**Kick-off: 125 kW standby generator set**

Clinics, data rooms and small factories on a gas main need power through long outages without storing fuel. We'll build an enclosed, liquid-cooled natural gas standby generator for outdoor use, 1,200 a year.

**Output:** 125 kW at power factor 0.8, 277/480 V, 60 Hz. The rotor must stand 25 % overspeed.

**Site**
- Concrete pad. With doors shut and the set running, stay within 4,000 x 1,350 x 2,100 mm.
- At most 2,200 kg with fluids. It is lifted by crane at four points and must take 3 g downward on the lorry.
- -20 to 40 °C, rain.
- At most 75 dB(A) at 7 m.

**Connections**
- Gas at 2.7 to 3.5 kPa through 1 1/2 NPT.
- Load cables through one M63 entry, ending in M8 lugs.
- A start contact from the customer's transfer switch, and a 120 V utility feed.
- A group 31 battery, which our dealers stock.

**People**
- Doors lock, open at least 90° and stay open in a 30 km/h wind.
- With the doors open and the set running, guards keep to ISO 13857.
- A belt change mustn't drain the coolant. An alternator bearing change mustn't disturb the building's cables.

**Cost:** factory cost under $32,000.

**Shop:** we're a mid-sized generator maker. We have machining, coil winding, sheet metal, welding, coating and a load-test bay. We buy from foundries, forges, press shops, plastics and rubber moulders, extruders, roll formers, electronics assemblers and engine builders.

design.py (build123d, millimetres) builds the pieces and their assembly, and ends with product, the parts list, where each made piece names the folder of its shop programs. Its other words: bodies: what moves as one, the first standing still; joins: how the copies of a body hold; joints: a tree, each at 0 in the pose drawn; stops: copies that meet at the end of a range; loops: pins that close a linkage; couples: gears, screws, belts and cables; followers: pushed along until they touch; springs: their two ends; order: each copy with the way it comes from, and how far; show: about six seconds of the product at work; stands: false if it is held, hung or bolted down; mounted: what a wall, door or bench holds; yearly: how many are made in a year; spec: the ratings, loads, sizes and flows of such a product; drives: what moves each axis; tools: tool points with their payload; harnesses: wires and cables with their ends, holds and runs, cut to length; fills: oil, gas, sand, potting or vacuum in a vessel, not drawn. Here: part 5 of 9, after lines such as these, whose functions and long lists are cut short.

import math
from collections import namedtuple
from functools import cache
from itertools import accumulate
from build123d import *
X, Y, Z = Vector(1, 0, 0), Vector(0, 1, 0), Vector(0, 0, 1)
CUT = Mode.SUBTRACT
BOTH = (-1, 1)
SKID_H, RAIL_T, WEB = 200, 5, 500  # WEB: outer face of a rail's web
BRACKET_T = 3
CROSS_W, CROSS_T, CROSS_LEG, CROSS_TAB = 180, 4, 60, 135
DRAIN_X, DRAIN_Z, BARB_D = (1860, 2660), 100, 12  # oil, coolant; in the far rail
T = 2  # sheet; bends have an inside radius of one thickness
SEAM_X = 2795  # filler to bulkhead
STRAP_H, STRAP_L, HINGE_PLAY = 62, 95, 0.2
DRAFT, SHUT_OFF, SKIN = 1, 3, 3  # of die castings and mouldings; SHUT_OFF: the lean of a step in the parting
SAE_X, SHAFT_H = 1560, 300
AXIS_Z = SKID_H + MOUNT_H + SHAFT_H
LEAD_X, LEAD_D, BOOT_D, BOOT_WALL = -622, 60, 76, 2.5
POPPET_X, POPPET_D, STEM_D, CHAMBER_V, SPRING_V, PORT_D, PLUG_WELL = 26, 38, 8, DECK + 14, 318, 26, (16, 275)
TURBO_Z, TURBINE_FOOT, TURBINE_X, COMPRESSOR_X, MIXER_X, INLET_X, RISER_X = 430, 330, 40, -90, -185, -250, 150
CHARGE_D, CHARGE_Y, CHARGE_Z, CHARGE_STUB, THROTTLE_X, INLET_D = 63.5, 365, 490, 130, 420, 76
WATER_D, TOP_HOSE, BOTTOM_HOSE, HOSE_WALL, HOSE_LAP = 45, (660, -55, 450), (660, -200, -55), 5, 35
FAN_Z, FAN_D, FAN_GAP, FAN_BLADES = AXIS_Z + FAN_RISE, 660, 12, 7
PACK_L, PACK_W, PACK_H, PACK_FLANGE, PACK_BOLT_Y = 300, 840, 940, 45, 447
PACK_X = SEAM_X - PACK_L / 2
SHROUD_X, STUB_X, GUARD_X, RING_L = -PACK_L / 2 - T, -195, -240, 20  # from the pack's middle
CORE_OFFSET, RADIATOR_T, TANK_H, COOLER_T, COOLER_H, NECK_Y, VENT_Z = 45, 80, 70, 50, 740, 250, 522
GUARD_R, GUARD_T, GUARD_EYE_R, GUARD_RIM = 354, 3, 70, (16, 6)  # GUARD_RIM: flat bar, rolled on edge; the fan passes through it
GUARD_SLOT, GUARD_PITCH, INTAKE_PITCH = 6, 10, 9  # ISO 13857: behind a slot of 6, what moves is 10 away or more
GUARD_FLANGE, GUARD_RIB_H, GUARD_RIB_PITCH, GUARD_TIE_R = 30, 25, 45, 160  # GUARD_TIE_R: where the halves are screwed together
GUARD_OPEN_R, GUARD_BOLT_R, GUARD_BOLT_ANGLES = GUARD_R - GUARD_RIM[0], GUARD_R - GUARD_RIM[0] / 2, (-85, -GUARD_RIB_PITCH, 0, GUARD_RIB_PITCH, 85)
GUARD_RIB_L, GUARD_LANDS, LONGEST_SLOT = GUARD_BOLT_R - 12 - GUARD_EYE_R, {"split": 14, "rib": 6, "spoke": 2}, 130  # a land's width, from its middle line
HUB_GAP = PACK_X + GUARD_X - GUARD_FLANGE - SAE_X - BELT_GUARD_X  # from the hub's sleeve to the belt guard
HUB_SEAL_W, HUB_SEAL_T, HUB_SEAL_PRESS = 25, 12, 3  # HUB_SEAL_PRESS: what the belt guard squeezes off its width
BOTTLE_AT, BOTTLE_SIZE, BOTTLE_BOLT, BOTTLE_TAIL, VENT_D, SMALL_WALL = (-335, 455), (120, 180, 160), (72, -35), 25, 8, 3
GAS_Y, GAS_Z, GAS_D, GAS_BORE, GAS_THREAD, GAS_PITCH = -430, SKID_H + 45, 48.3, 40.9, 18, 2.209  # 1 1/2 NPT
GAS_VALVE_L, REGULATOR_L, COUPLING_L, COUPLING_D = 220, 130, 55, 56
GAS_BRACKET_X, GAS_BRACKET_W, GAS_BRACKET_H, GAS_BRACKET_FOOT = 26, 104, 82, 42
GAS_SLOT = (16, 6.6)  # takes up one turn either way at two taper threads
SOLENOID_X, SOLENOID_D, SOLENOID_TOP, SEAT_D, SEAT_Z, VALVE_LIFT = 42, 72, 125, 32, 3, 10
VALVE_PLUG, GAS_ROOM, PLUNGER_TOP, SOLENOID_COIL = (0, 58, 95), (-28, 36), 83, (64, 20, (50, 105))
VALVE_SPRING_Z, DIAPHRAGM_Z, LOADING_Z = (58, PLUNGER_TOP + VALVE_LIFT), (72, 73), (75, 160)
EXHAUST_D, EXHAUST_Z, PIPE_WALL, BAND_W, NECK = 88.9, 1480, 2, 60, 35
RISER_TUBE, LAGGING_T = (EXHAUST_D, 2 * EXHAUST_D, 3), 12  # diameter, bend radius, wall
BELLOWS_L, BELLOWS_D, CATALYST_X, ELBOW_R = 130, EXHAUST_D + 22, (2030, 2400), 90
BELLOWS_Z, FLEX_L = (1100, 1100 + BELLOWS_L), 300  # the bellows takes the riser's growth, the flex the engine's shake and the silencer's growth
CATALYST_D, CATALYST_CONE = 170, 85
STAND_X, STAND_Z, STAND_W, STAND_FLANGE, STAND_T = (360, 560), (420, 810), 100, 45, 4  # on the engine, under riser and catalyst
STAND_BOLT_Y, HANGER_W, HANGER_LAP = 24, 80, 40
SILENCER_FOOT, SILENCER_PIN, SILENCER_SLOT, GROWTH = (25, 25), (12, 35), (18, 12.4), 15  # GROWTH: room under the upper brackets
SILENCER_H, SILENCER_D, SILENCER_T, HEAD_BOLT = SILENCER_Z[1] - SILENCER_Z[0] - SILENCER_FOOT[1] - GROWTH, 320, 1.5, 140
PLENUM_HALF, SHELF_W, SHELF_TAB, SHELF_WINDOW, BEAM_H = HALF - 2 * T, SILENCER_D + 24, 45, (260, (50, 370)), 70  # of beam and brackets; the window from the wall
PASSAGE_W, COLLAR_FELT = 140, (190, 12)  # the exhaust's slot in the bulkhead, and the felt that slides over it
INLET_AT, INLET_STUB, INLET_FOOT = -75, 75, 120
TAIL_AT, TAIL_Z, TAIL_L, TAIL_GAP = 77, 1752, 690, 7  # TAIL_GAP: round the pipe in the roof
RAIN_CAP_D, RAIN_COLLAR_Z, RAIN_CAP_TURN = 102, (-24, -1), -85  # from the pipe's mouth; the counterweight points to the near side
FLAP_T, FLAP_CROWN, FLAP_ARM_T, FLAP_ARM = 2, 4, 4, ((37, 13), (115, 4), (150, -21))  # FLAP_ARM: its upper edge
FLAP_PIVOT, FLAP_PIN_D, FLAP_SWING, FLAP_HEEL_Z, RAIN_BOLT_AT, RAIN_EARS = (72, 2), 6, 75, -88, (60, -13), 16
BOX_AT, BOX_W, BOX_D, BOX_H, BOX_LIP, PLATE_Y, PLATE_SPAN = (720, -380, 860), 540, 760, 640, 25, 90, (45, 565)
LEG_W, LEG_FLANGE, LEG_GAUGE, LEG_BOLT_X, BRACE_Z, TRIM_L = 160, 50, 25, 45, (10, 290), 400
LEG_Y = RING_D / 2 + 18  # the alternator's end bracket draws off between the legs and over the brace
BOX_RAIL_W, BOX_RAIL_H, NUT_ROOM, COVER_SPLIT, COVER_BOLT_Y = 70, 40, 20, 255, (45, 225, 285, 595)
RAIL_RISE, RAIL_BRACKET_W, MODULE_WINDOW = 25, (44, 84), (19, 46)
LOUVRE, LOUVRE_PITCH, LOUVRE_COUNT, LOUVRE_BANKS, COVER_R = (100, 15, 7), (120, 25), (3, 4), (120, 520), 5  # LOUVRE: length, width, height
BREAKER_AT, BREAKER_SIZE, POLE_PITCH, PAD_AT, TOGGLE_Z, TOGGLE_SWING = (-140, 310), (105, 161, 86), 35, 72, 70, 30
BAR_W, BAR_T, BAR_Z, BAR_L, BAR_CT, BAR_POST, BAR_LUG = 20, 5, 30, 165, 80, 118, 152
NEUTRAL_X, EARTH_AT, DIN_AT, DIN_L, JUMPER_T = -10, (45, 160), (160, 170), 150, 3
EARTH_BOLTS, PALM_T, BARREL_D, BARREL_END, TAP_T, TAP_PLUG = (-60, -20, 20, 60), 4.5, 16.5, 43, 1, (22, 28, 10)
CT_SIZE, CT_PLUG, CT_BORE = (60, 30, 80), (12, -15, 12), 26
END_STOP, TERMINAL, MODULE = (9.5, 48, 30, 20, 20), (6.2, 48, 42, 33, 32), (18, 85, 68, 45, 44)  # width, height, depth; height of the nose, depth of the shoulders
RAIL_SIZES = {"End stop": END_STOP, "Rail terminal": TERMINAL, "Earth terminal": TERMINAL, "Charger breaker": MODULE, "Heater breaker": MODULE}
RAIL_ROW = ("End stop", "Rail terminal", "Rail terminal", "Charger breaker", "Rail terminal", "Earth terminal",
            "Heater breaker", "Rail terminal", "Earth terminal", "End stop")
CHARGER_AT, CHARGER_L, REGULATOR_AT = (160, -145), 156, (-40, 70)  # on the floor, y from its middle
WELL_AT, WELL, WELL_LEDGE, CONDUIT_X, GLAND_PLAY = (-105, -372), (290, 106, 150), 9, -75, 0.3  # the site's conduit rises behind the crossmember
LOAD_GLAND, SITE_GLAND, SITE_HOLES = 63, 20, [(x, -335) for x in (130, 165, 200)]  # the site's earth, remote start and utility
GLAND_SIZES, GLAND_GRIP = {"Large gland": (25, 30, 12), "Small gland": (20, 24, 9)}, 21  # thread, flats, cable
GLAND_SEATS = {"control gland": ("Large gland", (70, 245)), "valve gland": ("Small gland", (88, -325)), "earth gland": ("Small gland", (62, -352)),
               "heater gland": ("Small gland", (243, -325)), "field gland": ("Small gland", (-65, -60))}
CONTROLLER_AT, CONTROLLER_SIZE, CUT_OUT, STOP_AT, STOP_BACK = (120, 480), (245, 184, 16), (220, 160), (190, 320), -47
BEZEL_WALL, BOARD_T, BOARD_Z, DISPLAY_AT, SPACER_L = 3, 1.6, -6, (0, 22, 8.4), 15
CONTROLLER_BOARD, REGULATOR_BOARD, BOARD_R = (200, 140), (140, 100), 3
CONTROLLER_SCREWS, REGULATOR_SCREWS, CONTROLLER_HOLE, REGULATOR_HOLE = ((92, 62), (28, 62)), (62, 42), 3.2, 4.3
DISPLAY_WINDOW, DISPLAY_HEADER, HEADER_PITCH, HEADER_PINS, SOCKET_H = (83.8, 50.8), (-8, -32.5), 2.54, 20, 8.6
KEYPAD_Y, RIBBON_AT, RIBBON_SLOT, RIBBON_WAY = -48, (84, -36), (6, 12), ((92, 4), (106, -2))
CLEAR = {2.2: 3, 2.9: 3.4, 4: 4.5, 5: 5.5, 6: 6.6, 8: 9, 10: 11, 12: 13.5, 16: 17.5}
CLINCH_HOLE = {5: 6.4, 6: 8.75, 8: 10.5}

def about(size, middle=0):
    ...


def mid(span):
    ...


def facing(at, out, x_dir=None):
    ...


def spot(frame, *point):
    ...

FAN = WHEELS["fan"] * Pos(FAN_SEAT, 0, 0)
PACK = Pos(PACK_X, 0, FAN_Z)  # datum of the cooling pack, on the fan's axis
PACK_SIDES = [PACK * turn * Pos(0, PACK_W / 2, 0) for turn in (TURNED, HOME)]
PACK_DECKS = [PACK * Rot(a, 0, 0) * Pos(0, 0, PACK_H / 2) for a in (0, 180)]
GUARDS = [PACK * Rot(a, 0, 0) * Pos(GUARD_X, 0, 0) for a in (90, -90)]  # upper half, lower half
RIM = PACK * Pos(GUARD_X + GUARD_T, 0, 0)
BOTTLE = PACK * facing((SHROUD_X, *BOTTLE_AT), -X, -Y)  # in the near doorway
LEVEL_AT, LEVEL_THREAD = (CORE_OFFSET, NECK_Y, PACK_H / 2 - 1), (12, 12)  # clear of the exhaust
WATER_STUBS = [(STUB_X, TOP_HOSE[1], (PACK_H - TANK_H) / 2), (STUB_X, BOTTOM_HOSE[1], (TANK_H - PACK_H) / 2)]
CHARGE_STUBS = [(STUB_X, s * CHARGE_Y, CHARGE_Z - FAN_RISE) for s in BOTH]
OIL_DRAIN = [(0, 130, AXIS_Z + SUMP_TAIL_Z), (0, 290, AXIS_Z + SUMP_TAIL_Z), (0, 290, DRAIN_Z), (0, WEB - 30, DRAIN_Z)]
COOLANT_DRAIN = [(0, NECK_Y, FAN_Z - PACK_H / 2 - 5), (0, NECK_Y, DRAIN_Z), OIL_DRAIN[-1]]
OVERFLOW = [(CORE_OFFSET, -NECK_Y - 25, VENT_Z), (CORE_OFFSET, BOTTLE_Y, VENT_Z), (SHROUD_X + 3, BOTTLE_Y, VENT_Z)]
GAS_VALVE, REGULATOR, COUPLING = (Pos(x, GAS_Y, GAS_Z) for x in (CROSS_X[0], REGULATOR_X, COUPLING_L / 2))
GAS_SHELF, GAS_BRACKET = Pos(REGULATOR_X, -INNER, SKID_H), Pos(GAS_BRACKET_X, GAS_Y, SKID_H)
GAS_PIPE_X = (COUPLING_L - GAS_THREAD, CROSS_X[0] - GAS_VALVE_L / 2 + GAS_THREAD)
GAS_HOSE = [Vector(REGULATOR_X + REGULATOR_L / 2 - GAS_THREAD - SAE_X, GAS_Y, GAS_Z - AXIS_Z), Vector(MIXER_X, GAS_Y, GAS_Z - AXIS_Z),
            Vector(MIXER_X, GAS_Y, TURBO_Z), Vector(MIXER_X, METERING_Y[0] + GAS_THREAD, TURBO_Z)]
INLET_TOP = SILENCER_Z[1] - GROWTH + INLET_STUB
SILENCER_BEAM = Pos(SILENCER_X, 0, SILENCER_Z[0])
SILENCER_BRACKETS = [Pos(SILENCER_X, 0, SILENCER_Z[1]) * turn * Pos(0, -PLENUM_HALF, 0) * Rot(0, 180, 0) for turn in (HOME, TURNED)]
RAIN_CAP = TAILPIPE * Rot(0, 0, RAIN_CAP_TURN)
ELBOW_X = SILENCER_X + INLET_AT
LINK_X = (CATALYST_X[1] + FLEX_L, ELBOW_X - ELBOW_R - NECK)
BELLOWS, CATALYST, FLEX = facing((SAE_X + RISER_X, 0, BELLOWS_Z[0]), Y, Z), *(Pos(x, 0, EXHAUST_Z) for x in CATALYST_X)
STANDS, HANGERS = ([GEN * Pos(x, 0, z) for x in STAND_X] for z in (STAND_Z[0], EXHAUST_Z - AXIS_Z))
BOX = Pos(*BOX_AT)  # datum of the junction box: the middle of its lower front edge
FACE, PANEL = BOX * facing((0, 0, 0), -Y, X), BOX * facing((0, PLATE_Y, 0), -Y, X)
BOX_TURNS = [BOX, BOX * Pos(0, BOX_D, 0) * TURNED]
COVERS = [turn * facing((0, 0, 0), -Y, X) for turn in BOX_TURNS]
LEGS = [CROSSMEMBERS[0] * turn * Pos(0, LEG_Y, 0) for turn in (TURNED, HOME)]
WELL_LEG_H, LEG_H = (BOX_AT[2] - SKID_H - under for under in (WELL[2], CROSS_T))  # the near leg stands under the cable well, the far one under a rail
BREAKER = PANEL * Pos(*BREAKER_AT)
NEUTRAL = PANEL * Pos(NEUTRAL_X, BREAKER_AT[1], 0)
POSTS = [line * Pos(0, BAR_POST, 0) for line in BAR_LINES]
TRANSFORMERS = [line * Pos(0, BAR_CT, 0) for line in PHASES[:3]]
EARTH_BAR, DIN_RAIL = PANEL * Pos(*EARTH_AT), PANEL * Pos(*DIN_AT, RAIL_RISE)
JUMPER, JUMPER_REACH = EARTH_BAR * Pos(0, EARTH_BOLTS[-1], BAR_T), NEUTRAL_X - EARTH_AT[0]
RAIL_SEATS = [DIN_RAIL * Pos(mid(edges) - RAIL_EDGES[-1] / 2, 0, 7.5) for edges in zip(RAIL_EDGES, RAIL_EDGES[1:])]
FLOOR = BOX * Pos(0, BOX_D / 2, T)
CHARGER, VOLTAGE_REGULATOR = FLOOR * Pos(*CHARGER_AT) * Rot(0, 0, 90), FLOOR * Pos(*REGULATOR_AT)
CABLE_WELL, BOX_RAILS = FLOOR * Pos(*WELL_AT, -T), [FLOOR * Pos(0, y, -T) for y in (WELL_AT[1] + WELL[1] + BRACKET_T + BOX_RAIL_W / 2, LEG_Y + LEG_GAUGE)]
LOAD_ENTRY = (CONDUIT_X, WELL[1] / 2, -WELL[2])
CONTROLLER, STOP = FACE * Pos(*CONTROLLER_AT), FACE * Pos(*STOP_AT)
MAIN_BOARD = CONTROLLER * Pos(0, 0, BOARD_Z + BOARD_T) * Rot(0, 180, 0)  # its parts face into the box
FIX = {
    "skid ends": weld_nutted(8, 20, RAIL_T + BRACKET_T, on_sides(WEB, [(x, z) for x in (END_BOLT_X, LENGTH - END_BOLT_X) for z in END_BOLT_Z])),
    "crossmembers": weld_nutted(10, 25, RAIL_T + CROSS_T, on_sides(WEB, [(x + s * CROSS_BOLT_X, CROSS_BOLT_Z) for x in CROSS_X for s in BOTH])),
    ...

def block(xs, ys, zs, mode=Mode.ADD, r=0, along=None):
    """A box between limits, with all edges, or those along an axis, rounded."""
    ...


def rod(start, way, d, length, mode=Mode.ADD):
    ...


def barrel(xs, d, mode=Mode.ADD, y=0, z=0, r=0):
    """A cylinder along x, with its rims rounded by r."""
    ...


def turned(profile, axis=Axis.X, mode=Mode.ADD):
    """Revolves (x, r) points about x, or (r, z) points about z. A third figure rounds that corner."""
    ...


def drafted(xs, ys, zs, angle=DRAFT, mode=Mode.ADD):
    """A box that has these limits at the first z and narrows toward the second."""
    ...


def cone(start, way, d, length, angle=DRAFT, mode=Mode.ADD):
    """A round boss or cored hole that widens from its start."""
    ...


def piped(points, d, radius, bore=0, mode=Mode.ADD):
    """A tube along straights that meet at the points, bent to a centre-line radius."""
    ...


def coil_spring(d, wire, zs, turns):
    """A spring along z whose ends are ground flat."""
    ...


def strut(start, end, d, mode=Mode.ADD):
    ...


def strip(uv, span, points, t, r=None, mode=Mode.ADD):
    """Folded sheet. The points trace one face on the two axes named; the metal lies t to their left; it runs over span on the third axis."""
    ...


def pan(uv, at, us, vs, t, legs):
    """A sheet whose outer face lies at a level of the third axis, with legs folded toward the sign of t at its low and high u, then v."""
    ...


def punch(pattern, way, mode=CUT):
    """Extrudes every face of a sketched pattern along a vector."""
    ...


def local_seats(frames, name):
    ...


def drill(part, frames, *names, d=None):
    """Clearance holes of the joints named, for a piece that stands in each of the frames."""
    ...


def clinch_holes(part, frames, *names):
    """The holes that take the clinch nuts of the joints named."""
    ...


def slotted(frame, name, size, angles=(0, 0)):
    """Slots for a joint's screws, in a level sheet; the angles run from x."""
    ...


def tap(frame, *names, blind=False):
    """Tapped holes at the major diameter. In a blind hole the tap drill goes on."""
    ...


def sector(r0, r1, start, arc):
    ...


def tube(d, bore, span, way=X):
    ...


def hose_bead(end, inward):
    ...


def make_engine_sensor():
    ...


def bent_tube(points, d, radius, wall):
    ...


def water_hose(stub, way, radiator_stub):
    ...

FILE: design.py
def make_top_hose():
    return water_hose(TOP_HOSE, Z, WATER_STUBS[0])


def make_bottom_hose():
    return water_hose(BOTTOM_HOSE, -Z, WATER_STUBS[1])


def make_oil_drain_hose():
    return bent_tube(OIL_DRAIN, BARB_D + 2 * SMALL_WALL, 70, SMALL_WALL)


def make_coolant_drain_hose():
    return bent_tube(COOLANT_DRAIN, BARB_D + 2 * SMALL_WALL, 70, SMALL_WALL)


def make_overflow_hose():
    return bent_tube(OVERFLOW, VENT_D + 2 * SMALL_WALL, 50, SMALL_WALL)


# ---------------------------------------------------------------- Cooling pack
def make_fan():
    with BuildPart() as blade:
        for r, chord, pitch in ((96, 80, 48), (215, 125, 30), (FAN_D / 2, 135, 24)):
            with BuildSketch(Plane.XY.offset(r)):
                with Locations((14, 0)):
                    Rectangle(4, chord, rotation=pitch)
        loft()
        barrel((-50, 80), FAN_D, Mode.INTERSECT)
    with BuildPart() as part:
        barrel((-20, 48), 220)
        add([blade.part.rotate(Axis.X, 360 * k / FAN_BLADES) for k in range(FAN_BLADES)])
        barrel((-20, 0), 200, CUT)
        barrel((4, 48), 200, CUT)
        barrel((0, 4), 38.2, CUT)
        drill(part, [FAN], "fan")
    return part.part


def make_cooling_side():
    with BuildPart() as part:
        pan("xz", 0, about(PACK_L), (SKID_H - FAN_Z, PACK_H / 2 + 36), T, [PACK_FLANGE] * 3 + [0])
        drill(part, PACK_SIDES, "radiator", "cooler", "decks", "pack feet", "pack toes")
        clinch_holes(part, PACK_SIDES, "shroud", "pack front")
    return part.part


def make_cooling_deck():
    with BuildPart() as part:
        pan("xy", 0, about(PACK_L), about(PACK_W), T, (20, 20, 36, 36))
        clinch_holes(part, PACK_DECKS[:1], "decks")
        rod((CORE_OFFSET, -NECK_Y, 0), Z, 100, T, CUT)
        rod((*LEVEL_AT[:2], 0), Z, 34, T, CUT)
    return part.part


def make_fan_shroud():
    xs = (SHROUD_X, SHROUD_X + T)
    with BuildPart() as part:
        block(xs, about(PACK_W + 2 * PACK_FLANGE), about(PACK_H + 40), r=10, along=Axis.X)
        barrel(xs, FAN_D + 2 * FAN_GAP, CUT)
        for stubs, d in ((WATER_STUBS, WATER_D), (CHARGE_STUBS, CHARGE_D)):
            for _, y, z in stubs:
                barrel(xs, d + 5, CUT, y, z)
        drill(part, [PACK], "shroud")
        clinch_holes(part, [PACK], "bottle")
    return part.part


def make_shroud_ring():
    return tube(FAN_D + 2 * (FAN_GAP + T), FAN_D + 2 * FAN_GAP, (-RING_L, 0))


def make_guard_band():
    """Half of the cage round the blades' tips, which lets air in from the side and carries the guard's rim."""
    depth = SHROUD_X - GUARD_X
    width = depth - GUARD_T - GUARD_RIM[1]
    with BuildPart() as part:
        extrude(Plane.YZ.offset(depth) * sector(GUARD_R - T, GUARD_R, -89.5, 179), width, dir=-X)
        with BuildSketch(Plane.YZ.offset(depth - 6)) as slots:
            for middle in range(-77, 78, 22):
                with PolarLocations(GUARD_R, 14, middle - 9.5, 19, endpoint=True):
                    Rectangle(10, GUARD_SLOT)
        punch(slots, -X * (width - 12))
    return part.part


def make_guard_rim():
    with BuildPart() as part:
        add(tube(2 * GUARD_R, 2 * GUARD_OPEN_R, (0, GUARD_RIM[1])))
        tap(RIM, "guards")
    return part.part


def guard_slots(r):
    """One ring of slots in half of the guard's face; further out, a spoke between the ribs keeps the bars short."""
    lands = ["split", *["rib"] * (180 // GUARD_RIB_PITCH - 1)]
    if r * math.radians(GUARD_RIB_PITCH) > LONGEST_SLOT:
        lands = [kind for land in lands for kind in (land, "spoke")]
    arc, margins = 180 / len(lands), [math.degrees(math.asin(GUARD_LANDS[land] / r)) for land in (*lands, "split")]
    return [sector(r, r + GUARD_SLOT, k * arc - 90 + a, arc - a - b) for k, (a, b) in enumerate(zip(margins, margins[1:]))]


def make_fan_guard():
    """Half of the face. The halves are screwed to the rim, and to each other by their flanges."""
    with BuildPart() as part:
        with BuildSketch(Plane.YZ):
            Circle(GUARD_R)
            Circle(GUARD_EYE_R - GUARD_T, mode=CUT)
            split(bisect_by=Plane.YZ.offset(2.5 * GUARD_T))
            add([slot for r in range(GUARD_OPEN_R - GUARD_SLOT, GUARD_EYE_R, -INTAKE_PITCH) for slot in guard_slots(r)], mode=CUT)
        extrude(amount=GUARD_T, dir=X)
        for s in BOTH:
            strip("yx", (s * GUARD_EYE_R, s * (GUARD_R - GUARD_T)), [(4 * GUARD_T, GUARD_T), (0, GUARD_T), (0, -GUARD_FLANGE)], GUARD_T)
        drill(part, GUARDS[:1], "guards")
        clinch_holes(part, GUARDS[:1], "guard halves")
    return part.part


def make_guard_rib():
    with BuildPart() as part:
        with BuildSketch():
            Polygon((0, 0), (0, GUARD_RIB_L), (-GUARD_RIB_H, GUARD_RIB_L - GUARD_RIB_H), (-GUARD_RIB_H, 0), align=None)
        extrude(amount=GUARD_T / 2, both=True)
    return part.part


def make_hub_sleeve():
    """Half a collar that ties the ribs together and covers the fan's hub. It ends 7 short of the belt guard, which shakes with the engine."""
    with BuildPart() as part:
        extrude(Plane.YZ * sector(GUARD_EYE_R - GUARD_T, GUARD_EYE_R, -89.5, 179), GUARD_FLANGE, dir=-X)
    return part.part


def make_hub_seal():
    """Half a ring of sponge inside the hub's sleeve, drawn as the belt guard squeezes it. It closes the gap and gives as the engine shakes."""
    r = GUARD_EYE_R - GUARD_T
    with BuildPart() as part:
        extrude(Plane.YZ.offset(-GUARD_FLANGE - HUB_GAP) * sector(r - HUB_SEAL_T, r, -89.5, 179), HUB_SEAL_W - HUB_SEAL_PRESS, dir=X)
    return part.part


def stubs_to(x, stubs, d):
    for at in stubs:
        rod(at, X, d, x - at[0])
        rod(at, X, d - 5, x - at[0] + 5, CUT)


def make_level_sensor():
    with BuildPart() as part:
        add(make_engine_sensor())
        rod((0, 0, 0), -Z, *LEVEL_THREAD)
        rod((0, 0, 0), -Z, 4, 30)
    return part.part


def make_radiator():
    xs, core_h = about(RADIATOR_T, CORE_OFFSET), PACK_H - 2 * TANK_H
    with BuildPart() as part:
        for s in BOTH:
            block(xs, about(PACK_W - 8), (s * core_h / 2, s * (PACK_H / 2 - 1)))
            block(about(RADIATOR_T - 6, CORE_OFFSET), about(PACK_W - 14), (s * (core_h / 2 + 3), s * (PACK_H / 2 - 4)), CUT)
            block(xs, (s * (PACK_W / 2 - 22), s * PACK_W / 2), about(core_h))
        stubs_to(xs[0], WATER_STUBS, WATER_D)
        rod((CORE_OFFSET, -NECK_Y, PACK_H / 2 - 2), Z, 40, VENT_Z + 16 - PACK_H / 2)  # filler neck and 1 bar cap
        rod((CORE_OFFSET, -NECK_Y, VENT_Z + 14), Z, 60, 14)
        rod((CORE_OFFSET, -NECK_Y, VENT_Z), -Y, VENT_D, 46)
        rod((DRAIN_X[1] - PACK_X, NECK_Y, 2 - PACK_H / 2), -Z, BARB_D, 32)
        rod((CORE_OFFSET, -NECK_Y, VENT_Z + 14), -Z, 32, VENT_Z + 20 - PACK_H / 2, CUT)
        rod((CORE_OFFSET, -NECK_Y, VENT_Z), -Y, VENT_D - 3, 46, CUT)
        rod((CORE_OFFSET, -NECK_Y, VENT_Z - 12), Z, 32, 4)  # the cap's valve, shut
        rod((DRAIN_X[1] - PACK_X, NECK_Y, 5 - PACK_H / 2), -Z, BARB_D - 4, 35, CUT)
        for d, mode in ((2 * LEVEL_THREAD[0], Mode.ADD), (LEVEL_THREAD[0], CUT)):
            rod(LEVEL_AT, -Z, d, LEVEL_THREAD[1], mode)
        tap(PACK, "radiator")
        for size, grow, mode in (((RADIATOR_T - 12, 6), 1, Mode.ADD), ((RADIATOR_T - 14, 4), 4, CUT)):  # flat tubes without their fins
            with BuildSketch(Plane.XY.offset(-core_h / 2 - grow)) as tubes:
                with Locations((CORE_OFFSET, 0)), GridLocations(0, 16, 1, 49):
                    Rectangle(*size)
            punch(tubes, Z * (core_h + 2 * grow), mode)
    return part.part


def make_charge_cooler():
    xs, core_w = about(COOLER_T, -CORE_OFFSET), 2 * CHARGE_Y - 80
    with BuildPart() as part:
        for s in BOTH:
            block(xs, (s * core_w / 2, s * PACK_W / 2), about(COOLER_H))
            block(about(COOLER_T - 6, -CORE_OFFSET), (s * (core_w / 2 + 3), s * (PACK_W / 2 - 20)), about(COOLER_H - 6), CUT)
        stubs_to(xs[0], CHARGE_STUBS, CHARGE_D)
        for at in CHARGE_STUBS:
            hose_bead(at, X)
        tap(PACK, "cooler")
        for size, grow, mode in (((COOLER_T - 8, 9), 1, Mode.ADD), ((COOLER_T - 10, 7), 4, CUT)):  # tubes without their fins
            with BuildSketch(Plane.XZ.offset(core_w / 2 + grow)) as tubes:
                with Locations((-CORE_OFFSET, 0)), GridLocations(0, 24, 1, 30):
                    Rectangle(*size)
            punch(tubes, Y * (core_w + 2 * grow), mode)
    return part.part


def make_recovery_bottle():
    (w, h, d), level = BOTTLE_SIZE, VENT_Z - BOTTLE_AT[1]
    dip = [(BOTTLE_TAIL, level, -24), (BOTTLE_TAIL, level, 25), (BOTTLE_TAIL, 15 - h / 2, 25)]
    with BuildPart() as part:
        block(about(w), about(h), (0, d), r=15)
        block(about(2 * BOTTLE_BOLT[0] + 20), about(30, BOTTLE_BOLT[1]), (0, 3))
        block(about(w - 6), about(h - 6), (3, d - 3), CUT, 12)
        rod((0, h / 2, d - 40), Y, 48, 24)
        piped(dip, VENT_D, 12)
        piped(dip, VENT_D - 3, 12, mode=CUT)
        drill(part, [BOTTLE], "bottle")
    return part.part


# ---------------------------------------------------------------- Gas train
def make_gas_coupling():
    with BuildPart() as part:
        barrel(about(COUPLING_L), COUPLING_D)
        barrel(about(COUPLING_L), GAS_BORE, CUT)
        for s in BOTH:
            rod((s * COUPLING_L / 2, 0, 0), -X * s, GAS_D, GAS_THREAD + 4, CUT)
    return part.part


def make_gas_bracket():
    """Takes the fitter's wrench and the weight of the site's pipe off the gas valve."""
    with BuildPart() as part:
        strip("xz", about(GAS_BRACKET_W), [(0, GAS_BRACKET_H), (0, 0), (GAS_BRACKET_FOOT, 0)], BRACKET_T)
        fillet(part.edges().filter_by(Axis.X).group_by(Axis.Z)[-1], 20)
        barrel((0, BRACKET_T), COUPLING_D + 0.2, CUT, z=GAS_Z - SKID_H)
        slotted(GAS_BRACKET, "gas inlet", GAS_SLOT)
    return part.part


def make_gas_pipe(xs=GAS_PIPE_X):
    return tube(GAS_D, GAS_BORE, (0, xs[1] - xs[0]))


def gas_room(length, xs, inlet_above):
    """The chamber between the ports; a stepped wall with a seat divides it at each x."""
    port = length / 2 - GAS_THREAD - 4
    block(about(2 * port), about(56), GAS_ROOM, CUT)
    for x in xs:
        block(about(48, x), about(56), about(2 * SEAT_Z))
        for s, z in zip(BOTH, GAS_ROOM):
            block(about(4, x + (24 if inlet_above else -24) * s), about(56), (z, -s * SEAT_Z))
        rod((x, 0, -SEAT_Z), Z, SEAT_D, 2 * SEAT_Z, CUT)
    for s in BOTH:
        barrel((s * port, s * length / 2), GAS_D, CUT)


def make_gas_valve():
    """Two seats in series; the gas comes in over each disc and helps its spring to shut it."""
    with BuildPart() as part:
        block(about(GAS_VALVE_L), about(86), about(2 * (GAS_Z - SKID_H)), r=8, along=Axis.X)
        gas_room(GAS_VALVE_L, about(2 * SOLENOID_X), inlet_above=True)
        for x in about(2 * SOLENOID_X):
            rod((x, 0, 40), Z, SOLENOID_D, SOLENOID_TOP - 40)
            block(about(30, x), (30, VALVE_PLUG[1]), about(30, VALVE_PLUG[2]))
            strut((x, 0, SEAT_Z), (x, 0, VALVE_SPRING_Z[1]), 14.1, CUT)
            add(Pos(x, 0, 0) * make_solenoid_coil(), mode=CUT)
            rod((x, *VALVE_PLUG[1:]), -Y, 4, 30, CUT)  # the coil's ends come to the socket
        tap(GAS_VALVE, "gas valve")
    return part.part


def make_solenoid_coil():
    return tube(*SOLENOID_COIL, Z)


def make_valve_plunger():
    with BuildPart() as part:
        rod((0, 0, SEAT_Z), Z, SEAT_D + 6, 6)
        strut(Z * SEAT_Z, Z * PLUNGER_TOP, 14)
        strut(Z * VALVE_SPRING_Z[0], Z * PLUNGER_TOP, 9, CUT)
    return part.part


def make_valve_spring():  # 45 free: 8 N shut, 16 N open
    return coil_spring(7.5, 0.7, VALVE_SPRING_Z, 8)


def make_gas_regulator():
    """The outlet's pressure reaches the diaphragm through a sensing hole and lifts the poppet toward its seat."""
    under, over = DIAPHRAGM_Z
    with BuildPart() as part:
        block(about(REGULATOR_L), about(80), about(2 * (GAS_Z - SKID_H)), r=12, along=Axis.X)
        turned([(0, 40), (34, 40), (80, 68), (88, 68), (88, 78), (78, 78), (24, 104), (20, 170), (0, 170)], Axis.Z)
        turned([(0, 48), (38, 48), (77, under), (84, under), (84, over), (77, over), (20, 101), (16, LOADING_Z[1]), (0, LOADING_Z[1])], Axis.Z, CUT)
        gas_room(REGULATOR_L, [0], inlet_above=False)
        for x, d in ((0, STEM_D + 0.1), (15, 4)):
            strut((x, 0, GAS_ROOM[1]), (x, 0, under), d, CUT)
        rod((0, 0, mid(LOADING_Z)), Y, 3, 30, CUT)  # vent
        tap(REGULATOR, "gas regulator")
    return part.part


def make_diaphragm():
    section = [(STEM_D / 2, 0), (54, 0), (60, 5), (66, 0), (84, 0)]
    with BuildPart() as part:
        turned([(r, z + rise) for z, s in zip(DIAPHRAGM_Z, BOTH) for r, rise in section[::-s]], Axis.Z)
    return part.part


def make_regulator_poppet():
    face = -SEAT_Z - VALVE_LIFT
    with BuildPart() as part:
        rod(Z * face, -Z, SEAT_D + 6, 4)
        strut(Z * face, Z * LOADING_Z[0], STEM_D)
        rod(Z * DIAPHRAGM_Z[0], -Z, 40, 2)
        strut(Z * DIAPHRAGM_Z[1], Z * LOADING_Z[0], 100)
        rod(Z * LOADING_Z[0], Z, 22, 5)
    return part.part


def make_loading_spring():  # 100 free: 20 N, for 1.5 kPa at the outlet
    return coil_spring(26, 2, LOADING_Z, 7)


def make_gas_shelf():
    with BuildPart() as part:
        strip("yz", about(80), [(0, -55), (0, 0), (100, 0)], -BRACKET_T)
        drill(part, [GAS_SHELF], "gas shelf")
        slotted(GAS_SHELF, "gas regulator", GAS_SLOT)
    return part.part


def make_gas_hose():
    return bent_tube(GAS_HOSE, GAS_D, 200, HOSE_WALL)


# ---------------------------------------------------------------- Exhaust
RISER = [(SAE_X + RISER_X, 0, BELLOWS_Z[1]), (SAE_X + RISER_X, 0, EXHAUST_Z), (CATALYST_X[0], 0, EXHAUST_Z)]
RISER_PIPE = [Vector(point) - Vector(RISER[0]) for point in RISER]
EXHAUST_JOINTS = [facing(at, way, Y) for at, way in (((SAE_X + RISER_X, 0, BELLOWS_Z[0]), Z), (RISER[0], Z), (RISER[2], X),
                                                     *(((x, 0, EXHAUST_Z), X) for x in (CATALYST_X[1], *LINK_X)), ((ELBOW_X, 0, INLET_TOP), Z))]
LAGGING_TIES = [facing(Vector(at) + way * (BAND_W / 2 + 12), way, Y)
                for at, way in ((RISER[0], Z), (RISER[2], -X), ((SEAM_X, 0, EXHAUST_Z), -X))]
BELLOWS_TIES = [at * facing(X * x, X, Z) for at, x in ((BELLOWS, BELLOWS_L / 2), (FLEX, BAND_W), (FLEX, FLEX_L - BAND_W))]
CATALYST_TIES = [facing((x - s * (CATALYST_CONE + 25), 0, EXHAUST_Z), X, Y) for x, s in zip(CATALYST_X, BOTH)]


def necked(length, middle):
    """A shell along x with a plain neck at each end; middle lists its (x, r) between them."""
    r = EXHAUST_D / 2
    outside = [(0, r), (NECK, r), *middle, (length - NECK, r), (length, r)]
    with BuildPart() as part:
        turned(outside + [(x, radius - PIPE_WALL) for x, radius in outside[::-1]])
    return part.part


def make_exhaust_bellows(length=BELLOWS_L):
    return necked(length, [(x, (BELLOWS_D, EXHAUST_D)[k % 2] / 2) for k, x in enumerate(range(NECK + 5, length - NECK, 5))])


def make_bellows_lagging(length=BELLOWS_L):
    return tube(BELLOWS_D + 2 * LAGGING_T, BELLOWS_D, about(length - BAND_W, length / 2))


def make_riser_lug(d=EXHAUST_D):
    """Welded under a pipe of that diameter, and bolted to a support."""
    with BuildPart() as part:
        block((0, STAND_T), about(HANGER_W), (AXIS_Z + STAND_Z[1] - HANGER_LAP - EXHAUST_Z, -30))
        fillet(part.edges().filter_by(Axis.X).group_by(Axis.Z)[0], 8)
        barrel((0, STAND_T), d, CUT)
        drill(part, HANGERS[:1], "exhaust lugs")
    return part.part


def make_catalyst():
    length, r = CATALYST_X[1] - CATALYST_X[0], CATALYST_D / 2
    brick = (CATALYST_CONE + 10, length - CATALYST_CONE - 10)
    with BuildPart() as part:
        add(necked(length, [(CATALYST_CONE, r), (length - CATALYST_CONE, r)]))
        with BuildSketch(Plane.YZ.offset(brick[0])):  # the honeycomb with coarse cells
            Circle(r - PIPE_WALL)
            with Locations(*[at for at in GridLocations(18, 18, 8, 8).local_locations if at.position.length < r - 14]):
                Rectangle(16, 16, mode=CUT)
        extrude(amount=brick[1] - brick[0])
        add(CATALYST.inverse() * HANGERS[1] * make_riser_lug(CATALYST_D - 1))
    return part.part


def make_catalyst_lagging():
    length, neck = CATALYST_X[1] - CATALYST_X[0], EXHAUST_D / 2
    half = [(BAND_W / 2, neck), (NECK, neck), (CATALYST_CONE, CATALYST_D / 2)]
    inside = half + [(length - x, r) for x, r in half[::-1]]
    with BuildPart() as part:
        turned(inside + [(x, r + LAGGING_T) for x, r in inside[::-1]])
        add(CATALYST.inverse() * HANGERS[1] * make_riser_lug(), mode=CUT)
    return part.part


def make_exhaust_support():
    with BuildPart() as part:
        pan("yz", 0, about(STAND_W), (0, STAND_Z[1] - STAND_Z[0]), -STAND_T, [STAND_FLANGE] * 3 + [0])
        drill(part, STANDS[:1], "exhaust supports", "exhaust lugs")
    return part.part


def make_exhaust_clamp():
    r = EXHAUST_D / 2
    with BuildPart() as part:
        Cylinder(r + 1, BAND_W)
        block((r, r + 22), about(18), about(BAND_W), r=3, along=Axis.Z)
        for s in BOTH:
            rod((r + 13, -17, s * 16), Y, 13, 34)
        Hole(r)
    return part.part


def make_exhaust_riser():
    return bent_tube(RISER_PIPE, *RISER_TUBE)

def make_riser_lagging():
    start, corner, end = RISER_PIPE
    with BuildPart() as part:
        piped([start + Z * BAND_W / 2, corner, end - X * BAND_W / 2], EXHAUST_D + 2 * LAGGING_T, RISER_TUBE[1], EXHAUST_D)
        add(Pos(-Vector(RISER[0])) * HANGERS[0] * make_riser_lug(EXHAUST_D - 2), mode=CUT)
    return part.part


def make_exhaust_link():
    return tube(EXHAUST_D, EXHAUST_D - 2 * PIPE_WALL, (0, LINK_X[1] - LINK_X[0]))


def make_link_lagging():
    return tube(EXHAUST_D + 2 * LAGGING_T, EXHAUST_D, (BAND_W / 2, LINK_X[1] - LINK_X[0] - BAND_W / 2))


def make_bulkhead_collar():
    """Rides on the link's lagging, and keeps the plenum's hot air from coming back through the slot."""
    return tube(COLLAR_FELT[0], EXHAUST_D + 2 * LAGGING_T, (-COLLAR_FELT[1], 0))


def make_lagging_tie(d=EXHAUST_D):
    r = d / 2 + LAGGING_T
    with BuildPart() as part:
        Cylinder(r + 0.3, 8)
        block((r - 1, r + 4), about(10), about(10))
        Hole(r)
    return part.part


def make_exhaust_elbow():
    return bent_tube([(LINK_X[1] - ELBOW_X, 0, 0), (0, 0, 0), (0, 0, INLET_TOP - EXHAUST_Z)], EXHAUST_D, ELBOW_R, PIPE_WALL)


def make_silencer_shell():
    return tube(SILENCER_D, SILENCER_D - 2 * SILENCER_T, (BRACKET_T, SILENCER_H - BRACKET_T), Z)


def tube_holes():
    for x in (INLET_AT, TAIL_AT):
        rod((x, 0, 0), Z, EXHAUST_D + 0.2, BRACKET_T, CUT)


def make_silencer_base():
    with BuildPart() as part:
        block(about(SILENCER_D + 14), about(SILENCER_D + 14), (0, BRACKET_T), r=20, along=Axis.Z)
        Hole(3)
    return part.part


def make_silencer_head():
    with BuildPart() as part:
        block(about(SILENCER_D + 14), about(SILENCER_D + 14), (0, BRACKET_T), r=20, along=Axis.Z)
        tube_holes()
    return part.part


def make_silencer_foot():
    """Holds the hot base off its painted beam, in the fan's blast."""
    return tube(SILENCER_FOOT[0], FIX["silencer"].d, (0, SILENCER_FOOT[1]), Z)


def make_silencer_pin():
    """Slides in an upper bracket as the shell grows."""
    with BuildPart() as part:
        rod((0, 0, 0), Z, *SILENCER_PIN)
    return part.part


def make_silencer_baffle():
    with BuildPart() as part:
        with BuildSketch():
            Circle(SILENCER_D / 2 - SILENCER_T - 0.1)
            with Locations((INLET_AT, 0)):
                Circle((EXHAUST_D + 0.2) / 2, mode=CUT)
            with PolarLocations(105, 9, -110, 220, endpoint=True):
                Circle(19, mode=CUT)
        extrude(amount=T)
    return part.part


def make_silencer_inlet():
    return tube(EXHAUST_D, EXHAUST_D - 2 * PIPE_WALL, (INLET_FOOT, SILENCER_H + INLET_STUB), Z)


def make_tailpipe():
    return tube(EXHAUST_D, EXHAUST_D - 2 * PIPE_WALL, (-TAIL_L, 0), Z)


def make_rain_cap_collar():
    """A slit collar for 3 1/2 in exhaust tube; its two ears carry the pinch bolt and the flap's pin."""
    (x, z), half = FLAP_PIVOT, RAIN_EARS / 2
    with BuildPart() as part:
        strut(Z * RAIN_COLLAR_Z[0], Z * RAIN_COLLAR_Z[1], RAIN_CAP_D)
        fillet(part.edges().group_by(Axis.Z)[0], 3)
        block((0, x + half), about(RAIN_EARS), RAIN_COLLAR_Z, r=4, along=Axis.Y)
        rod((x, -half, z), Y, RAIN_EARS, RAIN_EARS)
        Hole(EXHAUST_D / 2)
        block((0, RAIN_CAP_D), about(FLAP_ARM_T + 2 * HINGE_PLAY), about(RAIN_CAP_D), CUT)
        tap(RAIN_CAP, "rain cap")
        rod((RAIN_BOLT_AT[0], -half, RAIN_BOLT_AT[1]), Y, CLEAR[6], half, CUT)
        rod((x, -half, z), Y, FLAP_PIN_D, RAIN_EARS)
        for s in BOTH:
            rod((x, s * half, z), Y * s, FLAP_PIN_D + 4, 2)  # the pin's heads
    return part.part


def make_rain_cap_flap():
    """The exhaust lifts it until the counterweight's heel meets the pipe; the lid is the heavier side, and falls shut."""
    r, seat, pivot = RAIN_CAP_D / 2, EXHAUST_D / 2 - 2 * PIPE_WALL, Vector(FLAP_PIVOT)
    heel = pivot + (Vector(EXHAUST_D / 2, FLAP_HEEL_Z) - pivot).rotate(Axis.Z, FLAP_SWING)
    with BuildPart() as part:
        turned([(0, FLAP_CROWN), (seat, 0), (r, 0), (r, FLAP_T), (seat, FLAP_T), (0, FLAP_CROWN + FLAP_T)], Axis.Z)
        with BuildSketch(Plane.XZ):
            Polygon((0, FLAP_CROWN + FLAP_T / 2), (seat, FLAP_T / 2), (r + 8, FLAP_T / 2), pivot - Y * 7, pivot + Vector(28, -8), heel + Vector(-30, 12),
                    heel, *FLAP_ARM[::-1], align=None)
            with Locations(pivot):
                Circle((FLAP_PIN_D + HINGE_PLAY) / 2, mode=CUT)
        extrude(amount=FLAP_ARM_T / 2, both=True)
    return part.part


def make_silencer_beam():
    """A channel from wall to wall that carries the silencer, so that the walls' bolts take only shear."""
    width, window = SHELF_WINDOW
    with BuildPart() as part:
        pan("xy", 0, about(SHELF_W), about(2 * PLENUM_HALF), -BRACKET_T, (BEAM_H, BEAM_H, SHELF_TAB, SHELF_TAB))
        for ys in (about(180), *([s * (PLENUM_HALF - y) for y in window] for s in BOTH)):
            block(about(width), ys, (-BRACKET_T, 0), CUT, 20, Axis.Z)  # lets the cooling air pass
        drill(part, [SILENCER_BEAM], "silencer walls")
        slotted(SILENCER_BEAM, "silencer", SILENCER_SLOT, (45, 135, 135, 45))  # the slots point at the shell's axis
    return part.part


def make_silencer_bracket():
    """Steadies the silencer's head by two pins, and carries none of its weight."""
    with BuildPart() as part:
        pan("xy", 0, about(SHELF_W), (0, PLENUM_HALF - HEAD_BOLT + 20), -BRACKET_T, (40, 40, SHELF_TAB, 0))
        block(about(SHELF_WINDOW[0]), SHELF_WINDOW[1], (-BRACKET_T, 0), CUT, 20, Axis.Z)  # lets the cooling air pass
        drill(part, SILENCER_BRACKETS[:1], "silencer walls")
        with BuildSketch() as slots:
            for s in BOTH:
                with Locations((s * HEAD_BOLT, PLENUM_HALF - HEAD_BOLT)):
                    SlotOverall(*SILENCER_SLOT, rotation=90 + s * 45)  # the slots point at the shell's axis
        punch(slots, -Z * BRACKET_T)
    return part.part


# ---------------------------------------------------------------- Junction box
def stand_leg(frame, height, head):
    with BuildPart() as part:
        pan("xz", 0, about(LEG_W), (0, height), BRACKET_T, [LEG_FLANGE] * 4)
        drill(part, [frame], "leg feet", head)
    return part.part


def make_well_leg():
    return stand_leg(LEGS[0], WELL_LEG_H, "well")


def make_box_leg():
    return stand_leg(LEGS[1], LEG_H, "leg heads")


def make_leg_brace():
    """A knee to each leg, hollowed so that the alternator's end bracket passes over it."""
    with BuildPart() as part:
        block((0, BRACKET_T), about(2 * (LEG_Y + LEG_FLANGE)), BRACE_Z, r=10, along=Axis.X)
        barrel((0, BRACKET_T), 2 * LEG_Y, CUT, z=AXIS_Z - SKID_H)
    return part.part


def make_box_side():
    x, lip = -BOX_W / 2, 30 - BOX_W / 2
    with BuildPart() as part:
        strip("xy", (0, BOX_H), [(lip, T), (x, T), (x, BOX_D - T), (lip, BOX_D - T)], -T)
        clinch_holes(part, BOX_TURNS, "covers")
        drill(part, BOX_TURNS[1:], "lead clips", d=FIX["lead clips"].d)
    return part.part


def make_box_floor():
    with BuildPart() as part:
        pan("xy", 0, about(BOX_W - 2 * T), about(BOX_D - 4 * T), T, [BOX_LIP] * 4)
        with BuildSketch() as openings:
            with Locations((SAE_X + LEAD_X - BOX_AT[0], 0)):
                Circle(BOOT_D / 2)
            with Locations((WELL_AT[0], WELL_AT[1] + WELL[1] / 2)):
                RectangleRounded(WELL[0] - 2 * WELL_LEDGE, WELL[1] - 2 * WELL_LEDGE, 10)
            with Locations(*SITE_HOLES):
                Circle((SITE_GLAND + GLAND_PLAY) / 2)  # gland hole M20
            for piece, at in GLAND_SEATS.values():
                with Locations(at):
                    Circle((GLAND_SIZES[piece][0] + GLAND_PLAY) / 2)
        punch(openings, Z * T)
        drill(part, [FLOOR * Pos(0, 0, -T)], "leg heads", "spacers")
        clinch_holes(part, [FLOOR * Pos(0, 0, -T)], "charger")
    return part.part


def make_box_rail():
    """A channel that carries the floor from wall to wall: over the far leg's head, and along the back of the well."""
    with BuildPart() as part:
        block(about(BOX_W), about(BOX_RAIL_W), (-BOX_RAIL_H, 0))
        block(about(BOX_W), about(BOX_RAIL_W - 2 * CROSS_T), (-BOX_RAIL_H, -CROSS_T), CUT)
        drill(part, BOX_RAILS[1:], "leg heads")
        rod(local_seats(BOX_RAILS[:1], "charger")[0].position, -Z, NUT_ROOM, BOX_RAIL_H, CUT)  # clears a nut of the charger
    return part.part


def make_cable_well():
    """Gives the site's cables 236 to bend in, between their entry and the load studs. Its corners are welded, and it stands on the near leg."""
    w, d, h = WELL
    with BuildPart() as part:
        pan("xz", 0, about(w), (-h, 0), BRACKET_T, (d, d, d, 0))
        rod(LOAD_ENTRY, Z, LOAD_GLAND + GLAND_PLAY, BRACKET_T, CUT)  # gland hole M63, for all four conductors
        drill(part, [CABLE_WELL], "well")
    return part.part


def make_well_back():
    with BuildPart() as part:
        block(about(WELL[0]), (0, BRACKET_T), (-WELL[2], 0))
    return part.part


def make_rail_bracket():
    """Brings the miniature breakers' toggles out through the terminal cover."""
    crown, toe = (w / 2 for w in RAIL_BRACKET_W)
    with BuildPart() as part:
        strip("yz", about(DIN_L), [(-toe, T - RAIL_RISE), (-crown, T - RAIL_RISE), (-crown, 0), (crown, 0), (crown, T - RAIL_RISE), (toe, T - RAIL_RISE)], -T)
        clinch_holes(part, [DIN_RAIL], "rail")
    return part.part


def make_box_top():
    with BuildPart() as part:
        pan("xy", 0, about(BOX_W - 2 * T), (2 * T, BOX_D - 2 * T), -T, [BOX_LIP] * 4)
        drill(part, [BOX * Pos(0, 0, BOX_H)], "lead clips", d=FIX["lead clips"].d)
    return part.part


def make_mounting_plate():
    with BuildPart() as part:
        pan("xy", 0, about(BOX_W - 2 * T), PLATE_SPAN, -T, (BOX_LIP, BOX_LIP, 15, BOX_LIP))
        drill(part, [PANEL], "post feet", "transformers")
        clinch_holes(part, [PANEL], "breaker", "earth bar", "link foot")
    return part.part


def cover_sheet(frame, ys):
    with BuildPart() as part:
        block(about(BOX_W), ys, (-T, 0), r=COVER_R, along=Axis.Z)
        drill(part, [frame], "covers")
    return part.part


def louvre_places():
    return [at.position + Y * y for y in LOUVRE_BANKS for at in GridLocations(*LOUVRE_PITCH, *LOUVRE_COUNT).local_locations]


def make_box_cover():
    """Air comes in at the lower louvres and carries the heat of breaker, charger and regulator out at the upper ones."""
    length, width, height = LOUVRE
    with BuildPart() as hood:
        with BuildSketch(Plane.YZ):
            Polygon((-width / 2, 0), (width / 2, 0), (-width / 2, height), align=None)
        extrude(amount=length / 2, both=True)
        with BuildSketch(Plane.XZ):
            Trapezoid(length, 2 * height, 45, align=(Align.CENTER, Align.MIN))
        extrude(amount=width, both=True, mode=Mode.INTERSECT)
    with BuildPart() as part:
        add(cover_sheet(COVERS[1], (0, BOX_H)))
        for z, mode in ((0, Mode.ADD), (-T, CUT)):
            with Locations(*[at + Z * z for at in louvre_places()]):
                add(hood.part, mode=mode)
    return part.part


def make_control_panel():
    with BuildPart() as part:
        add(cover_sheet(FACE, (COVER_SPLIT + 0.5, BOX_H)))
        with BuildSketch():
            with Locations(CONTROLLER_AT):
                Rectangle(*CUT_OUT)
            with Locations(BREAKER_AT):
                RectangleRounded(50, 70, 3)
            with Locations(STOP_AT):
                Circle(22.3 / 2)  # 22 mm hole
        extrude(amount=-T, mode=CUT)
        drill(part, [FACE], "bezel")
        drill(part, [FACE], "panel earth", d=FIX["panel earth"].d)
    return part.part


def make_terminal_cover():
    """It carries no wires, and opens on the load studs, the earth bar and the site's terminals; the line side stays behind the control panel."""
    with BuildPart() as part:
        add(cover_sheet(FACE, (0, COVER_SPLIT - 0.5)))
        with BuildSketch():
            with Locations(*[(at.position.X - BOX_AT[0], DIN_AT[1]) for at, piece in zip(RAIL_SEATS, RAIL_ROW) if RAIL_SIZES[piece] == MODULE]):
                Rectangle(*MODULE_WINDOW)  # cover window of a modular device
        extrude(amount=-T, mode=CUT)
    return part.part


def toggle_outline(play, swing):
    with BuildSketch() as sketch:
        Circle(9 + play)
        for angle in {-swing, 0, swing}:
            Rectangle(12, 38, rotation=angle, align=(Align.CENTER, Align.MIN))
    return Plane.YZ * sketch.sketch


def make_breaker_case():
    w, h, d = BREAKER_SIZE
    with BuildPart() as part:
        block(about(w), about(h), (0, d))
        for s in BOTH:
            for k in (-1, 0, 1):
                block(about(24.5, k * POLE_PITCH), (s * (PAD_AT - 10), s * h), (BAR_Z, d), CUT)
        extrude(Pos(0, 0, TOGGLE_Z) * toggle_outline(0.05, TOGGLE_SWING / 2), 8.6, both=True, mode=CUT)
        drill(part, [BREAKER], "breaker")
        for at in local_seats([BREAKER], "breaker"):
            rod(at.position, Z, 10, d, CUT)
        tap(BREAKER, "poles")
    return part.part


def make_breaker_toggle():
    with BuildPart() as part:
        extrude(toggle_outline(0, 0), 8.5, both=True)
    return part.part


def phase_bar(offset):
    """From a breaker pole, past a transformer and a post, to a stud for an M8 lug."""
    line = [(0, -9), (0, 18), (offset, 53), (offset, BAR_L)]
    lean = 4 * bool(offset)  # keeps the slant as wide as the rest
    with BuildPart() as part:
        with BuildSketch():
            edges = [[(x + s * BAR_W / 2, y - s * lean * (0 < k < 3)) for k, (x, y) in enumerate(line)] for s in (1, -1)]
            Polygon(*edges[0], *edges[1][::-1], align=None)
            for at, d in (((0, 0), CLEAR[8]), ((offset, BAR_POST), CLEAR[6]), ((offset, BAR_LUG), CLINCH_HOLE[8])):
                with Locations(at):
                    Circle(d / 2, mode=CUT)
        extrude(amount=BAR_T / 2, both=True)
    return part.part


def make_straight_bar():
    return phase_bar(0)


def make_cranked_bar():
    return phase_bar(POLE_PITCH)


def make_neutral_bar():
    with BuildPart() as part:
        block(about(BAR_W), about(2 * (PAD_AT + BAR_L)), (0, BAR_T))
        drill(part, [NEUTRAL * Pos(0, 0, BAR_Z)], "post heads")
        clinch_holes(part, [NEUTRAL * Pos(0, 0, BAR_Z)], "line lugs", "load lugs", "link head")
    return part.part


def make_earth_bar():
    with BuildPart() as part:
        block(about(BAR_W), about(150), (0, BAR_T))
        drill(part, [EARTH_BAR], "earth bar", "link foot")
    return part.part


def make_neutral_link():
    """Bonds the star point to earth; it is taken out where the transfer switch leaves the neutral unbroken."""
    riser = JUMPER_REACH / 2
    with BuildPart() as part:
        strip("xz", about(BAR_W), [(JUMPER_REACH - 12, BAR_Z), (riser, BAR_Z), (riser, 0), (12, 0)], JUMPER_T)
        drill(part, [JUMPER], "link foot", "link head")
    return part.part


def make_bar_post():
    with BuildPart() as part:
        rod((0, 0, 0), Z, 24, BAR_Z)
        with BuildSketch(Plane.XY.offset(9)):
            RegularPolygon(15, 8)
        extrude(amount=12)
        tap(POSTS[-1], "post heads", "post feet")
    return part.part


def make_current_transformer():
    with BuildPart() as part:
        block(about(CT_SIZE[0]), about(CT_SIZE[1]), (0, CT_SIZE[2]), r=4, along=Axis.Y)
        block(about(30.5), about(CT_SIZE[1]), about(10.5, BAR_Z + BAR_T / 2), CUT)  # window for a bar of 30 x 10
        rod((0, -CT_SIZE[1] / 2, BAR_Z + BAR_T / 2), Y, CT_BORE, CT_SIZE[1], CUT)  # or a round conductor
        tap(TRANSFORMERS[0], "transformers")
    return part.part


def make_din_rail():
    with BuildPart() as part:  # hat rail 35 x 7.5
        block(about(DIN_L), about(27), (0, 7.5))
        block(about(DIN_L), about(35), (6.5, 7.5))
        block(about(DIN_L), about(25), (1, 7.5), CUT)
        with BuildSketch():
            with GridLocations(25, 0, 6, 1):
                SlotOverall(15, 5.3)
        extrude(amount=1, mode=CUT)
    return part.part


def make_rail_module(size):
    w, h, d, nose, shoulder = size
    with BuildPart() as part:
        block(about(w), about(h), (-5.5, shoulder))
        block(about(w), about(nose), (0, d))
        block(about(w), about(34), (-5.5, 0), CUT)  # DIN foot
        block(about(w), about(35.2), (-1.2, 0), CUT)
        if size != END_STOP:
            for s in BOTH:
                rod((0, s * h / 2, shoulder / 2), -Y * s, 4.5, 8, CUT)
        if size == MODULE:
            block(about(w - 6), (2, 8), (d, d + 6))
    return part.part


def make_voltage_tap():
    x, top, z = TAP_PLUG
    with BuildPart() as part:
        block((-8, x), about(16), (0, TAP_T))
        block(about(16, x), (-12, top), about(2 * z, z), r=2)
        rod((x, 4, 2 * z), Z, 12, 6)  # fuse cap
        Hole(CLEAR[6] / 2)
    return part.part


def make_battery_charger():
    with BuildPart() as part:
        block(about(CHARGER_L + 40), about(100), (0, T), r=5, along=Axis.Z)
        block(about(CHARGER_L), about(100), (0, 50))
        for k in range(-4, 5):
            block(about(CHARGER_L), about(5, 10 * k), (42, 50), CUT)
        drill(part, [CHARGER], "charger")
    return part.part


def make_board_spacer():
    with BuildPart() as part:
        with BuildSketch():
            RegularPolygon(3.5, 6, major_radius=False)
            Circle(2, mode=CUT)
        extrude(amount=SPACER_L)
    return part.part


def make_regulator_board():
    with BuildPart() as part:
        block(*map(about, REGULATOR_BOARD), (0, BOARD_T), r=BOARD_R, along=Axis.Z)
        drill(part, [VOLTAGE_REGULATOR * Pos(0, 0, SPACER_L)], "regulator board", d=REGULATOR_HOLE)
    return part.part


def make_controller_board():
    with BuildPart() as part:
        block(*map(about, CONTROLLER_BOARD), (0, BOARD_T), r=BOARD_R, along=Axis.Z)
        drill(part, [MAIN_BOARD], "controller board", d=CONTROLLER_HOLE)
    return part.part


def make_controller_bezel():
    w, h, d = CONTROLLER_SIZE
    inside = d - BEZEL_WALL
    with BuildPart() as part:
        for inset, top, mode in ((0, d, Mode.ADD), (BEZEL_WALL, inside, CUT)):
            with BuildSketch():
                RectangleRounded(w - 2 * inset, h - 2 * inset, 6 - inset)
            extrude(amount=top, taper=1.5 * DRAFT, mode=mode)
        fillet(part.edges().group_by(Axis.Z)[-1], BEZEL_WALL)
        for name in ("bezel", "controller board", "display"):
            fix = FIX[name]
            for at in local_seats([CONTROLLER], name):
                foot = spot(at, 0, 0, -fix.grip)
                cone(foot, Z, 2 * fix.d, inside - foot.Z, 0.6 * DRAFT)
                cone(foot, Z, round(0.84 * fix.d, 1), inside + 0.8 - foot.Z, -DRAFT / 2, CUT)
        fillet(part.edges().filter_by_position(Axis.Z, *about(0.02, inside)), 0.8)
        for size, at in ((DISPLAY_WINDOW, DISPLAY_AT), (RIBBON_SLOT, RIBBON_AT)):
            drafted(*map(about, size, at), (inside, d), mode=CUT)
    return part.part
